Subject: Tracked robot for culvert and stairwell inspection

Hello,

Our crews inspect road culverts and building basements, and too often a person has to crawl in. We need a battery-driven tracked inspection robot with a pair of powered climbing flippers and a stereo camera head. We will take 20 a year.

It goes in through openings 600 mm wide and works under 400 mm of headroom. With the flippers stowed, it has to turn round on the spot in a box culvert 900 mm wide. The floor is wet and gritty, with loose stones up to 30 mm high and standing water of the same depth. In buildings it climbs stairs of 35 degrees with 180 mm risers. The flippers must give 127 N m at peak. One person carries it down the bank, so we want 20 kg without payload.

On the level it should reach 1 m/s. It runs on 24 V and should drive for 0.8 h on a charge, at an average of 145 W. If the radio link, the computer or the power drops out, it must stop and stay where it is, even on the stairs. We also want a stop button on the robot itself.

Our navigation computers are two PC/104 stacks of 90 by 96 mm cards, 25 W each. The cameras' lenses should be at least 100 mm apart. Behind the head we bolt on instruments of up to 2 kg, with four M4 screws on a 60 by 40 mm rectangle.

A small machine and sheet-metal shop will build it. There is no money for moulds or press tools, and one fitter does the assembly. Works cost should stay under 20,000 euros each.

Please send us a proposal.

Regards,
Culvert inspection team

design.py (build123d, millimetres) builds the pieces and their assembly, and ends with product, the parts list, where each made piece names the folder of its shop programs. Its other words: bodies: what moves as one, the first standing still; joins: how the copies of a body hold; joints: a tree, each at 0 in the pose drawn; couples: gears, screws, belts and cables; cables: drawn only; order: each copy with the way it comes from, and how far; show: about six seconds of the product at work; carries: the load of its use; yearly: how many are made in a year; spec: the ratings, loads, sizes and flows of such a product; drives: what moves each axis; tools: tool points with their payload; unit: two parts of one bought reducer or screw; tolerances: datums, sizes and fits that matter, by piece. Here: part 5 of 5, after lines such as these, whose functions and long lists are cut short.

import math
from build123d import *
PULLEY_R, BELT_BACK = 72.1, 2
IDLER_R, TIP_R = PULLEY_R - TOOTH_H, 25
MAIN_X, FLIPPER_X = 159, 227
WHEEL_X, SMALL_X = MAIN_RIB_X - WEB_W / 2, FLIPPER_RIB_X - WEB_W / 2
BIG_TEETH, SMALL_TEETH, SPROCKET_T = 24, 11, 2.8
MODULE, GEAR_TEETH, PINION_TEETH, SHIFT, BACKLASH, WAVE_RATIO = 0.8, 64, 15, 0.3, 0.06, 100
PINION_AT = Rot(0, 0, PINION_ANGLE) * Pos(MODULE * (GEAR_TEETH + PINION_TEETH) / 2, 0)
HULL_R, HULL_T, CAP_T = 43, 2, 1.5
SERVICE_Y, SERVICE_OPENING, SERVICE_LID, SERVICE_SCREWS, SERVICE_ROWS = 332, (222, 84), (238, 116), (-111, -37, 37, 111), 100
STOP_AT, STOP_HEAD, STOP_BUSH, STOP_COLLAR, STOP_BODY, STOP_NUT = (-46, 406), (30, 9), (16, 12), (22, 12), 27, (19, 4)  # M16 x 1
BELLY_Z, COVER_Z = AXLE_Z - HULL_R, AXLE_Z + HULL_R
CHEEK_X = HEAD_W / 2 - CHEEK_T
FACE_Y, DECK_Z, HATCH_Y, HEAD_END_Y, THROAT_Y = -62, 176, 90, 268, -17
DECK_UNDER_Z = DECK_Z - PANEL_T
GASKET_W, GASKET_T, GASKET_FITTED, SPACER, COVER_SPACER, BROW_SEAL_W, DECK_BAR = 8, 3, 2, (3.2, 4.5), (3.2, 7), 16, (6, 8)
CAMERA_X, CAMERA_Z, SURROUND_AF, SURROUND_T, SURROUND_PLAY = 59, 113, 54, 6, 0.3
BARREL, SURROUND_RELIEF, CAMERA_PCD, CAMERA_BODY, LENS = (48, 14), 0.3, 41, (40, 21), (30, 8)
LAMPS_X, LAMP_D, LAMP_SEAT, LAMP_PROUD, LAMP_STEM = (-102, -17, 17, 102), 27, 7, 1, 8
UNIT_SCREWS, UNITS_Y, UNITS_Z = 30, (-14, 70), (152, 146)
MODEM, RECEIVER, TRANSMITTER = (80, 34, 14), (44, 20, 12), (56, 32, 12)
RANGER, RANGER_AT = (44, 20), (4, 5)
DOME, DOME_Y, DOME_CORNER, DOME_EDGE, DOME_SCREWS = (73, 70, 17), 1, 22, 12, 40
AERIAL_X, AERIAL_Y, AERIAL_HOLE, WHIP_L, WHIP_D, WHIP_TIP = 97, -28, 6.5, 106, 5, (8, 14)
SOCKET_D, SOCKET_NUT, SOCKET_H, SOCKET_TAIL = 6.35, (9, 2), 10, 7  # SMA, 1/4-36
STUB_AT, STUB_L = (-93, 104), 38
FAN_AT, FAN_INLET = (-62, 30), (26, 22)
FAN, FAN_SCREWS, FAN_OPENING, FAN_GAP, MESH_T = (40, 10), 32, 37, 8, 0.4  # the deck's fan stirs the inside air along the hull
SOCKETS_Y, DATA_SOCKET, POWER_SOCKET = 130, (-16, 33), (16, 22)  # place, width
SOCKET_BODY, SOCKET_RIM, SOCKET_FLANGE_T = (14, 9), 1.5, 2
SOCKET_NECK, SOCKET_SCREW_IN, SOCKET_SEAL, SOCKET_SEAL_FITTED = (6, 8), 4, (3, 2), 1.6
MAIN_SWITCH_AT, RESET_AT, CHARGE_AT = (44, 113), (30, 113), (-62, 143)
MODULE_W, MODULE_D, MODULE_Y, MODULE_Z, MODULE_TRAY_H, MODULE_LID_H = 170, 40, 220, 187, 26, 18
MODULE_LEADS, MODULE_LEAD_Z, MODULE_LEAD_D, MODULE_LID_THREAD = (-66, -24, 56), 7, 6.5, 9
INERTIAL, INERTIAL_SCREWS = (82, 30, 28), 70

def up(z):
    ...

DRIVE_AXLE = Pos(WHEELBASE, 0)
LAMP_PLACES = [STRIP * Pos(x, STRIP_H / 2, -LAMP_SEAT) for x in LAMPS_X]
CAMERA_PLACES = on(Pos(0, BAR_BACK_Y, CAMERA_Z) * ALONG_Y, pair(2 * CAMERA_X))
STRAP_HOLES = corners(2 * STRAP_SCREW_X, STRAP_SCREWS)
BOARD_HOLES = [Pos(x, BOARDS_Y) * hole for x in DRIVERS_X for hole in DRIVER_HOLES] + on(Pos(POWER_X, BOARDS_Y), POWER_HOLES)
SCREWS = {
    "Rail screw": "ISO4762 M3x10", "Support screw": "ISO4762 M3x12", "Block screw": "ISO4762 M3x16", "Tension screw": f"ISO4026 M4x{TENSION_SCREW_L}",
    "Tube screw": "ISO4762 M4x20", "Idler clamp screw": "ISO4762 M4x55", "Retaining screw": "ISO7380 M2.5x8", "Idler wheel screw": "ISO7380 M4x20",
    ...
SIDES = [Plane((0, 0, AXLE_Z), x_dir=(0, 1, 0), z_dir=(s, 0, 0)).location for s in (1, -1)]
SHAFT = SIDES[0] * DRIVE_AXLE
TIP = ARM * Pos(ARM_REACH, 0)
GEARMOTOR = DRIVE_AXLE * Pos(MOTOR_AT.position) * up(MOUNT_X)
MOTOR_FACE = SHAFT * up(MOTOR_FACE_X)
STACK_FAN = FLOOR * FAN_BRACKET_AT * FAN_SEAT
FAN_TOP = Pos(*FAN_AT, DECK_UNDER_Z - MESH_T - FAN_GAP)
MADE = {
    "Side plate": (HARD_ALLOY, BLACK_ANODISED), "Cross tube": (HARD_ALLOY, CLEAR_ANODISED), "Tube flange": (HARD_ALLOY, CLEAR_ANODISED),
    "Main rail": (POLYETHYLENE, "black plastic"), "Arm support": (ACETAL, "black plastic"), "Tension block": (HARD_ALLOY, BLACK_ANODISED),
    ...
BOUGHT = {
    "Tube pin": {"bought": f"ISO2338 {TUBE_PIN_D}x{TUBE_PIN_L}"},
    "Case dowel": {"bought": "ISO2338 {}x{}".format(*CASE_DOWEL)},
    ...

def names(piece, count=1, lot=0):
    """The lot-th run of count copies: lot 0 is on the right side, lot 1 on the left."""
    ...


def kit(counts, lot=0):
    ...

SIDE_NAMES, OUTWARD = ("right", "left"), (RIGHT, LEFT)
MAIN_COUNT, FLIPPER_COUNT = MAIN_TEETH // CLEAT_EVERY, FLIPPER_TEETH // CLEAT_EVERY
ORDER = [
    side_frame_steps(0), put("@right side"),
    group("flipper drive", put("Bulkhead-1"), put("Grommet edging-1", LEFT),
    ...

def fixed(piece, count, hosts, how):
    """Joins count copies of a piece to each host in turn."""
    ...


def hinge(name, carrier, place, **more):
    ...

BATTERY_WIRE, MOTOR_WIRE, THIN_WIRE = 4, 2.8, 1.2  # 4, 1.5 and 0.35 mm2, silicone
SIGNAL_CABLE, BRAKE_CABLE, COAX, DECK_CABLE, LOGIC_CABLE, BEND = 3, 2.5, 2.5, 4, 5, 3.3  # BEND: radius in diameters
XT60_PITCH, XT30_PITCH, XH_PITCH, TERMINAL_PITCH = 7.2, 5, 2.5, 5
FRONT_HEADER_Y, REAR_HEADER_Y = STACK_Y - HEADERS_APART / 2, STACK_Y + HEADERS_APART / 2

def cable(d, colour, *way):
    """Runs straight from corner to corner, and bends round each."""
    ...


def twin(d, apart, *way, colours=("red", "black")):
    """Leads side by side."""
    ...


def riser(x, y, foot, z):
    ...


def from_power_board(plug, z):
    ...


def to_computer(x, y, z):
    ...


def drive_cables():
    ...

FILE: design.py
def body_cables():
    under_cover, link_z, right_lane, left_lane = 117, 112, 130, -120
    leads = cable(LOGIC_CABLE, "black", *from_power_board("right computer", under_cover), (right_lane, 140, under_cover), *to_computer(84, REAR_HEADER_Y, under_cover))
    leads += cable(LOGIC_CABLE, "black", *from_power_board("left computer", under_cover), *[(left_lane, y, under_cover) for y in (272, 135)],
                   *to_computer(-84, REAR_HEADER_Y, under_cover))
    leads += cable(SIGNAL_CABLE, "blue", *to_computer(-17, REAR_HEADER_Y, link_z)[::-1], *to_computer(17, REAR_HEADER_Y, link_z))
    stop_y, stop_z = STOP_AT[1] - STOP_BUSH[0] / 2 + 1, COVER_Z - STOP_BODY + 5
    leads += cable(SIGNAL_CABLE, "yellow", *from_power_board("stop", under_cover + 1), (STOP_AT[0], 362, under_cover), *[(STOP_AT[0], y, stop_z) for y in (stop_y - 10, stop_y)])
    # The hatch's leads pass beside the battery, rise by its front corner and end in a loop, so that the hatch can be laid aside
    for plug, (x, y), tail, lane, z, loop_y, colours in (("main switch", MAIN_SWITCH_AT, 12, 91, 158, 225, ("red", "black", "white")),
                                                         ("charge", CHARGE_AT, 13, 97, 155, 245, ("red", "black"))):
        leads += twin(THIN_WIRE, (XH_PITCH, 0, 0), *from_power_board(plug, z - 52), (lane, 262, z - 52), *riser(lane, 132, z - 52, z - 16),
                      *riser(lane, loop_y, z - 16, z), *riser(x, y, z, DECK_Z - tail), colours=colours)
    fan_x, fan_y, fan_z = (STACK_FAN * Pos(-FAN[0] / 2, 0, -FAN[1] / 2)).position
    leads += twin(THIN_WIRE, (XH_PITCH, 0, 0), *riser(fan_x, fan_y, fan_z, link_z), *to_computer(72, FRONT_HEADER_Y, link_z))  # the stacks' fan
    leads += twin(THIN_WIRE, (XH_PITCH, 0, 0), *riser(*RESET_AT, DECK_Z - 12, 158), *riser(RESET_AT[0], 165, 158, 140), *to_computer(RESET_AT[0], REAR_HEADER_Y, 140))
    for x, _ in (DATA_SOCKET, POWER_SOCKET):
        leads += cable(DECK_CABLE, "grey", *riser(x, SOCKETS_Y, DECK_Z - SOCKET_NECK[1], 148), (x, 215, 148), (3 * x, 215, 148), *to_computer(3 * x, REAR_HEADER_Y, 135))
    return leads


def head_cables():
    inner_x, modem_x, socket_z, fan_z = CHEEK_X - RECEIVER[2], CHEEK_X - MODEM[2], DECK_UNDER_Z - SOCKET_TAIL + 2, FAN_TOP.position.Z - FAN[1] / 2
    side_by_side, upper, middle, lower = THIN_WIRE + 0.2, 157, 148, 140
    leads = []
    for camera in CAMERA_PLACES:
        back = (camera * up(CAMERA_BODY[1])).position
        leads += cable(SIGNAL_CABLE, "black", back, *to_computer(back.X, FRONT_HEADER_Y, CAMERA_Z))
    for lamp, x in zip(LAMP_PLACES, (-84, -17, 17, 84)):
        bend = (lamp * up(-28)).position
        leads += twin(THIN_WIRE, (side_by_side, 0, 0), (lamp * up(-LAMP_STEM)).position, bend, *to_computer(x, FRONT_HEADER_Y, bend.Z))
    leads += cable(SIGNAL_CABLE, "grey", (30, UNITS_Y[0] + RANGER_AT[0] + RANGER[0] / 2, upper), *to_computer(30, FRONT_HEADER_Y, upper))  # ranger
    leads += cable(SIGNAL_CABLE, "grey", (-inner_x, -2, middle), (-42, -2, middle), *to_computer(-42, FRONT_HEADER_Y, middle))  # GPS receiver
    for start, x in ((modem_x, 74), (-inner_x, -74)):  # radio modem, video transmitter
        leads += cable(SIGNAL_CABLE, "grey", (start, 88, lower), (x, 88, lower), *to_computer(x, REAR_HEADER_Y, lower))
    # What hangs on deck or hatch has a loop too
    leads += cable(COAX, "black", (FAN_AT[0] + FAN[0] / 2, FAN_AT[1], fan_z), (-32, FAN_AT[1], fan_z),
                   *riser(-32, 80, fan_z, 125), *to_computer(-32, FRONT_HEADER_Y, 125))  # fan, two cores
    leads += cable(COAX, "brown", *riser(0, DOME_Y + DOME_SCREWS / 2, DECK_Z, upper), *[(x, y, upper) for x, y in ((0, 75), (-22, 75), (-22, -10), (-inner_x, -10))])  # GPS antenna
    leads += cable(COAX, "brown", (2 - AERIAL_X, AERIAL_Y, socket_z), *riser(-28, AERIAL_Y, socket_z, middle), (-inner_x, AERIAL_Y, middle))  # spare socket
    leads += cable(COAX, "brown", *[(x, y, socket_z) for x, y in ((AERIAL_X, AERIAL_Y + 2), (AERIAL_X, 18), (45, 18))],
                   *[(x, y, upper) for x, y in ((45, 80), (70, 80), (70, 45), (modem_x, 45))])  # whip
    return leads + cable(COAX, "brown", (STUB_AT[0] + 2, STUB_AT[1], socket_z), *riser(10, STUB_AT[1], socket_z, middle),
                         *[(x, y, middle) for x, y in ((-60, STUB_AT[1]), (-60, 70), (-inner_x, 70))])  # stub aerial


def deck_cables():
    (left, middle, right), z, end = MODULE_LEADS, MODULE_Z + MODULE_LEAD_Z, INERTIAL[0] / 2
    plugs_y, plugs_z = SOCKETS_Y + SOCKET_BODY[0] / 2, DECK_Z + 6
    return [*cable(DECK_CABLE, "white", (-end, MODULE_Y, z), (left, MODULE_Y, z), (left, 176, z), (-24, 158, z - 6), (-24, plugs_y, plugs_z)),
            *cable(DECK_CABLE, "grey", (middle, MODULE_Y - INERTIAL[1] / 2, z), (middle, 186, z), (11, 152, plugs_z), (11, plugs_y, plugs_z)),
            *cable(DECK_CABLE, "black", (end, MODULE_Y, z), (right, MODULE_Y, z), (right, 180, z), (21, 152, plugs_z), (21, plugs_y, plugs_z))]


product = {
    "name": "Tracked culvert inspection robot",
    "yearly": 20,
    "pieces": {**{name: {"folder": name.lower().replace(" ", "_"), "material": material, "finish": finish} for name, (material, finish) in MADE.items()},
               **{name: {"bought": size, "finish": "stainless steel"} for name, size in SCREWS.items()}, **BOUGHT},
    "bodies": {
        "frame": ["Side plate-1"],
        **{f"{side} track": kit({"Drive sleeve": 1, "Drive bearing inner": 2, "Shaft bush": 1, "Sleeve circlip": 1, "Sprocket key": 1, "Hub key": 1, "Drive hub": 1,
                                 "Main pulley": 1, "Main pulley screw": 6, "Flipper pulley": 1, "Pulley ring": 1, "Flipper pulley screw": 6, "Sleeve sprocket": 1,
                                 "Hub set screw": 1, "Arm bearing outer": 1}, k)
           + [f"Wheel ring-{2 * k + 2}", f"Drive seal-{2 * k + 2}"] for k, side in enumerate(SIDE_NAMES)},
        **{f"{side} idler": kit({"Idler hub": 1, "Idler bearing outer": 2, "Idler seal": 1, "Idler wheel": 1, "Idler wheel screw": 6, "Retaining ring": 1, "Retaining screw": 6}, k)
           + [f"Wheel ring-{2 * k + 1}"] for k, side in enumerate(SIDE_NAMES)},
        **{f"{side} gearmotor": kit({"Gearmotor shaft": 1, "Motor sprocket": 1, "Sprocket set screw": 1}, k) for k, side in enumerate(SIDE_NAMES)},
        "flippers": kit({"Cross shaft": 1, "Flexspline": 1, "Clutch body": 1, "Output screw": 6, "Clutch lining": 2, "Clutch hub": 1, "Clutch key": 1, "Pressure plate": 1,
                         "Clutch spring": 2, "Setting ring": 1, "Clutch screw": 6,
                         "Encoder hub": 1, "Encoder set screw": 1, "Arm plate": 2, "Arm cap": 2, "Arm screw": 2,
                         "Wedge rail": 4, "Wedge screw": 8, "Tip holder": 2, "Tip screw": 12, "Tip bearing inner": 4, "Tip circlip": 2, "Flipper belt": 2,
                         "Flipper cleat": 2 * FLIPPER_COUNT, "Arm bearing inner": 2, "Output bearing inner": 1, "Output circlip": 1})
        + ["Shaft bush-3"] + names("Reducer dowel", 5)[2:] + [name for lot in (1, 3) for name in kit({"Tension block": 1, "Block screw": 2, "Tension screw": 1}, lot)],
        **{f"{side} tip": kit({"Tip idler": 1, "Tip bearing outer": 2, "Tip seal": 1, "Tip cap": 1, "Tip cap screw": 6}, k) for k, side in enumerate(SIDE_NAMES)},
        "wave generator": kit({"Wave generator": 1, "Spur gear": 1, "Gear screw": 4, "Wave bearing inner": 1, "Gear bearing inner": 1}),
        "flipper rotor": kit({"Flipper rotor": 1, "Pinion": 1, "Pinion set screw": 1}),
    },
    # On a bearing ring, "glue" is retaining compound, which also secures the tube pins
    "joins": [
        *fixed("Tube pin", 1, names("Tube flange", 4), "press"), *fixed("Tube pin", 1, 2 * names("Cross tube", 2), "press"),
        *fixed("Drive bearing inner", 2, names("Drive sleeve", 2), "press"), *fixed("Drive bearing outer", 2, names("Drive holder", 2), "glue"),
        *fixed("Idler bearing inner", 2, names("Idler holder", 2), "glue"), *fixed("Idler bearing outer", 2, names("Idler hub", 2), "press"),
        *fixed("Tip bearing inner", 2, names("Tip holder", 2), "glue"), *fixed("Tip bearing outer", 2, names("Tip idler", 2), "press"),
        *fixed("Arm bearing outer", 1, names("Drive hub", 2), "press"), *fixed("Tip seal", 1, names("Tip idler", 2), "press"),
        ["Output bearing inner-1", "Clutch body-1", "press"], ["Output bearing outer-1", "Output housing-1", "glue"], ["Shaft bush-3", "Clutch body-1", "press"],
        ["Wave bearing inner-1", "Spur gear-1", "press"], ["Wave bearing outer-1", "Gear case-1", "glue"],
        ["Gear bearing inner-1", "Spur gear-1", "press"], ["Gear bearing outer-1", "Bulkhead-1", "glue"],
        *fixed("Drive seal", 1, ["Drive holder-1", "Drive hub-1", "Drive holder-2", "Drive hub-2"], "press"), *fixed("Idler seal", 1, names("Idler hub", 2), "press"),
        *fixed("Shaft bush", 1, names("Drive sleeve", 2), "press"), *fixed("Sprocket key", 1, names("Drive sleeve", 2), "press"),
        *fixed("Hub key", 1, names("Drive sleeve", 2), "press"), ["Clutch key-1", "Cross shaft-1", "press"],
        *fixed("Sleeve circlip", 1, names("Drive sleeve", 2), "snap"), *fixed("Tip circlip", 1, names("Tip holder", 2), "snap"), ["Output circlip-1", "Clutch body-1", "snap"],
        *fixed("Main cleat", MAIN_COUNT, names("Main belt", 2), "weld"), *fixed("Flipper cleat", FLIPPER_COUNT, names("Flipper belt", 2), "weld"),
        *fixed("Flange nut", 12, ["Belly tray-1", "Top cover-1"], "press"), *fixed("Tail nut", 5, ["Belly tray-1", "Top cover-1"], "press"),
        *fixed("Corner nut", 2, names("Corner cap", 2), "press"), *fixed("Chin nut", 4, ["Front panel-1"], "press"), *fixed("Inner rail nut", 8, ["Belly tray-1"], "press"),
        *fixed("Hatch nut", 4, ["Hatch-1"], "press"), *fixed("Service nut", 8, ["Top cover-1"], "press"), *fixed("Payload nut", 4, ["Service lid-1"], "press"),
        *fixed("Standoff", len(BOARD_HOLES), ["Belly tray-1"], "press"), *fixed("Strap standoff", len(STRAP_HOLES), ["Belly tray-1"], "press"),
        ["Battery key-1", "Belly tray-1", "press"], ["Jack cap-1", "Charge jack-1", "press"],
        *fixed("Reducer dowel", 1, 2 * ["Circular spline-1"] + 3 * ["Flexspline-1"], "press"), *fixed("Case dowel", 2, ["Bulkhead-1"], "press"),
        ["Service gasket-1", "Top cover-1", "glue"], *fixed("Tail gasket", 1, ["Belly tray-1", "Top cover-1"], "glue"), *[["Lid gasket-1", cheek, "glue"] for cheek in names("Cheek", 2)],
        *fixed("Lid spacer", 1, 5 * names("Cheek", 2), "glue"), *fixed("Cover spacer", 1, 8 * ["Top cover-1"] + 5 * ["Belly tray-1"] + 5 * ["Top cover-1"], "glue"),
        *[[name, "Belly tray-1", "glue"] for name in kit({"Skid plate": 1, "Floor rib": 2, "Heat spreader": 2, "Board insulator": 1})],
        *fixed("Stack pad", 1, names("Heat spreader", 2), "glue"), *fixed("Grommet", 3, ["Module tray-1"], "snap"),
        ["Brow seal-1", "Camera bar-1", "glue"], *fixed("Gap pad", 3, ["Belly tray-1"], "glue"), *fixed("Vent mesh", 2, ["Deck-1"], "glue"),
        ["Grommet edging-1", "Bulkhead-1", "glue"], *fixed("Relief plug", 4, ["Belly tray-1", "Top cover-1"], "glue"),
        ["Window-1", "Brow-1", "glue"], ["Long pad-1", "Deck-1", "glue"], ["Short pad-1", "Deck-1", "glue"], *fixed("Battery pad", 2, ["Battery strap-1"], "glue"),
    ],
    # Every joint turns without end, the flippers too: no cable crosses one.
    "joints": [
        hinge("flippers", "frame", SHAFT), hinge("wave generator", "frame", SHAFT), hinge("flipper rotor", "frame", MOTOR_FACE * PINION_AT),
        *[joint for side, place in zip(SIDE_NAMES, SIDES) for joint in (
            hinge(f"{side} track", "frame", place * DRIVE_AXLE * up(WHEEL_X)), hinge(f"{side} idler", "frame", place * up(WHEEL_X)),
            hinge(f"{side} gearmotor", "frame", place * GEARMOTOR), hinge(f"{side} tip", "flippers", place * TIP * up(FLIPPER_X)))],
    ],
    "couples": [
        {"follows": "wave generator", "drive": "flippers", "ratio": -WAVE_RATIO, "between": ["Wave generator-1", "Flexspline-1"], "unit": True},
        {"follows": "flipper rotor", "drive": "wave generator", "ratio": -GEAR_TEETH / PINION_TEETH, "between": ["Pinion-1", "Spur gear-1"]},
        *[{"follows": f"{side} {follower}", "drive": f"{side} track", "between": [f"{wheel}-{k}", f"{driver}-{k}"], "belt": f"{belt}-{k}", "ratio": ratio}
          for k, side in enumerate(SIDE_NAMES, 1)
          for follower, wheel, driver, belt, ratio in (("gearmotor", "Motor sprocket", "Sleeve sprocket", "Chain", BIG_TEETH / SMALL_TEETH),
                                                       ("idler", "Idler wheel", "Main pulley", "Main belt", PULLEY_R / IDLER_R),
                                                       ("tip", "Tip idler", "Flipper pulley", "Flipper belt", PULLEY_R / TIP_R))],
    ],
    # Each motor gives 0.1 N m for good and 7000 rpm; the drivers limit each track to 13 A, the flippers to 15 A, and all three to 25 A.
    # Stairs and skid turns are short-time duty: a driver lowers its limit to the rated current as the motor's thermistor warms,
    # but only once the stop circuit has dropped and the brakes have closed.
    # Each motor's spring-applied brake holds without current: 13 N m a track, where 35 degree stairs ask 4.8, and 171 N m at the flippers.
    "drives": [
        *[{"joint": f"{side} track", "by": [f"Gearmotor-{k}", f"Gearmotor shaft-{k}"], "rated": 2.6, "peak": 10, "speed": 1200, "brake": True} for k, side in enumerate(SIDE_NAMES, 1)],
        {"joint": "flippers", "by": ["Flipper motor-1", "Flipper rotor-1"], "rated": 29, "peak": 127, "speed": 95, "brake": True},
    ],
    "tools": [{"on": "Service lid-1", "at": [0, SERVICE_Y, COVER_Z + GASKET_FITTED + HULL_T], "payload_kg": 2}],  # an estimate, behind the sensor head
    # 24 V: battery, 30 A fuse and main relay on the power board; 2.1 A to the computers. The reset button restarts these.
    #   The main switch (three leads) feeds either the main relay or, when off, joins the charge jack to the pack (29.4 V, 1.5 A).
    #   Branch fuses: 7.5 A for computers and converters, 2 A for the charge jack, 2 A for switches, relay coils and brakes, 20 A on each driver.
    # 24 V stop circuit, 0.9 A: through the stop button (yellow cable) and a self-holding relay, to the stop relay, the drivers' relays and the brakes.
    #   The button, 0.2 s without a pulse at the watchdog timer, or a loss of power drops it: the motors are cut off and shorted, and the brakes close.
    #   The left computer withholds the pulse when the radio link is lost, and from a driver's report of a warm motor until that has cooled.
    #   Releasing the button starts nothing. The drivers and the left computer read the circuit and clear their commands;
    #   only the operator's start command, an edge on that computer's start line, closes it again.
    # 24 V motor rail, 25 A: through the stop relay.
    #   Driver board 1: flipper motor, its encoder and brake, and the shaft's angle encoder. 2: left gearmotor. 3: right gearmotor.
    #   Each has a red and black pair from the power board, a pair to its motor, a grey cable for encoder and thermistor,
    #   and an orange one for the brake (0.25 A); it trips by itself at 18 A.
    # 24 V, fused at 1 A, from ahead of the stop relay: the drivers make their 12 V and 5 V from it. The blue bus carries it with RS-485 and the stop circuit.
    # 12 V 2 A and 5 V 2 A: converters on the power board, through the computers' input and output cards to cameras, lamps, ranger, radios, GPS,
    #   inertial unit, the deck's fan (left computer) and the stacks' fan (right computer).
    "cables": drive_cables() + body_cables() + head_cables() + deck_cables(),
    "order": ORDER,
    # Bulkhead and gear case are screwed together on a mandrel in their bearing seats, and the case dowels' holes are reamed through both; they stay a pair.
    "tolerances": {"together": [["Bulkhead", "Gear case"]]},
    "show": [
        {"light": True, "seconds": 0.5},
        {"move": {"right track": 360, "left track": 360}, "seconds": 1.5},
        {"move": {"flippers": -135}, "seconds": 1.5},
        {"move": {"right track": 540, "left track": 180, "flippers": -185}, "seconds": 1},
        {"move": {"right track": 0, "left track": 0, "flippers": 0}, "seconds": 2},
    ],
    "carries": [{"on": ["Service lid-1"], "newtons": 20}],
    "spec": {"size": [508, 625, None], "grams": 20000, "volts": 24, "watts": 145, "run_hours": 0.8, "loads": [{"joint": "flippers", "newton_metres": 127}]},
}
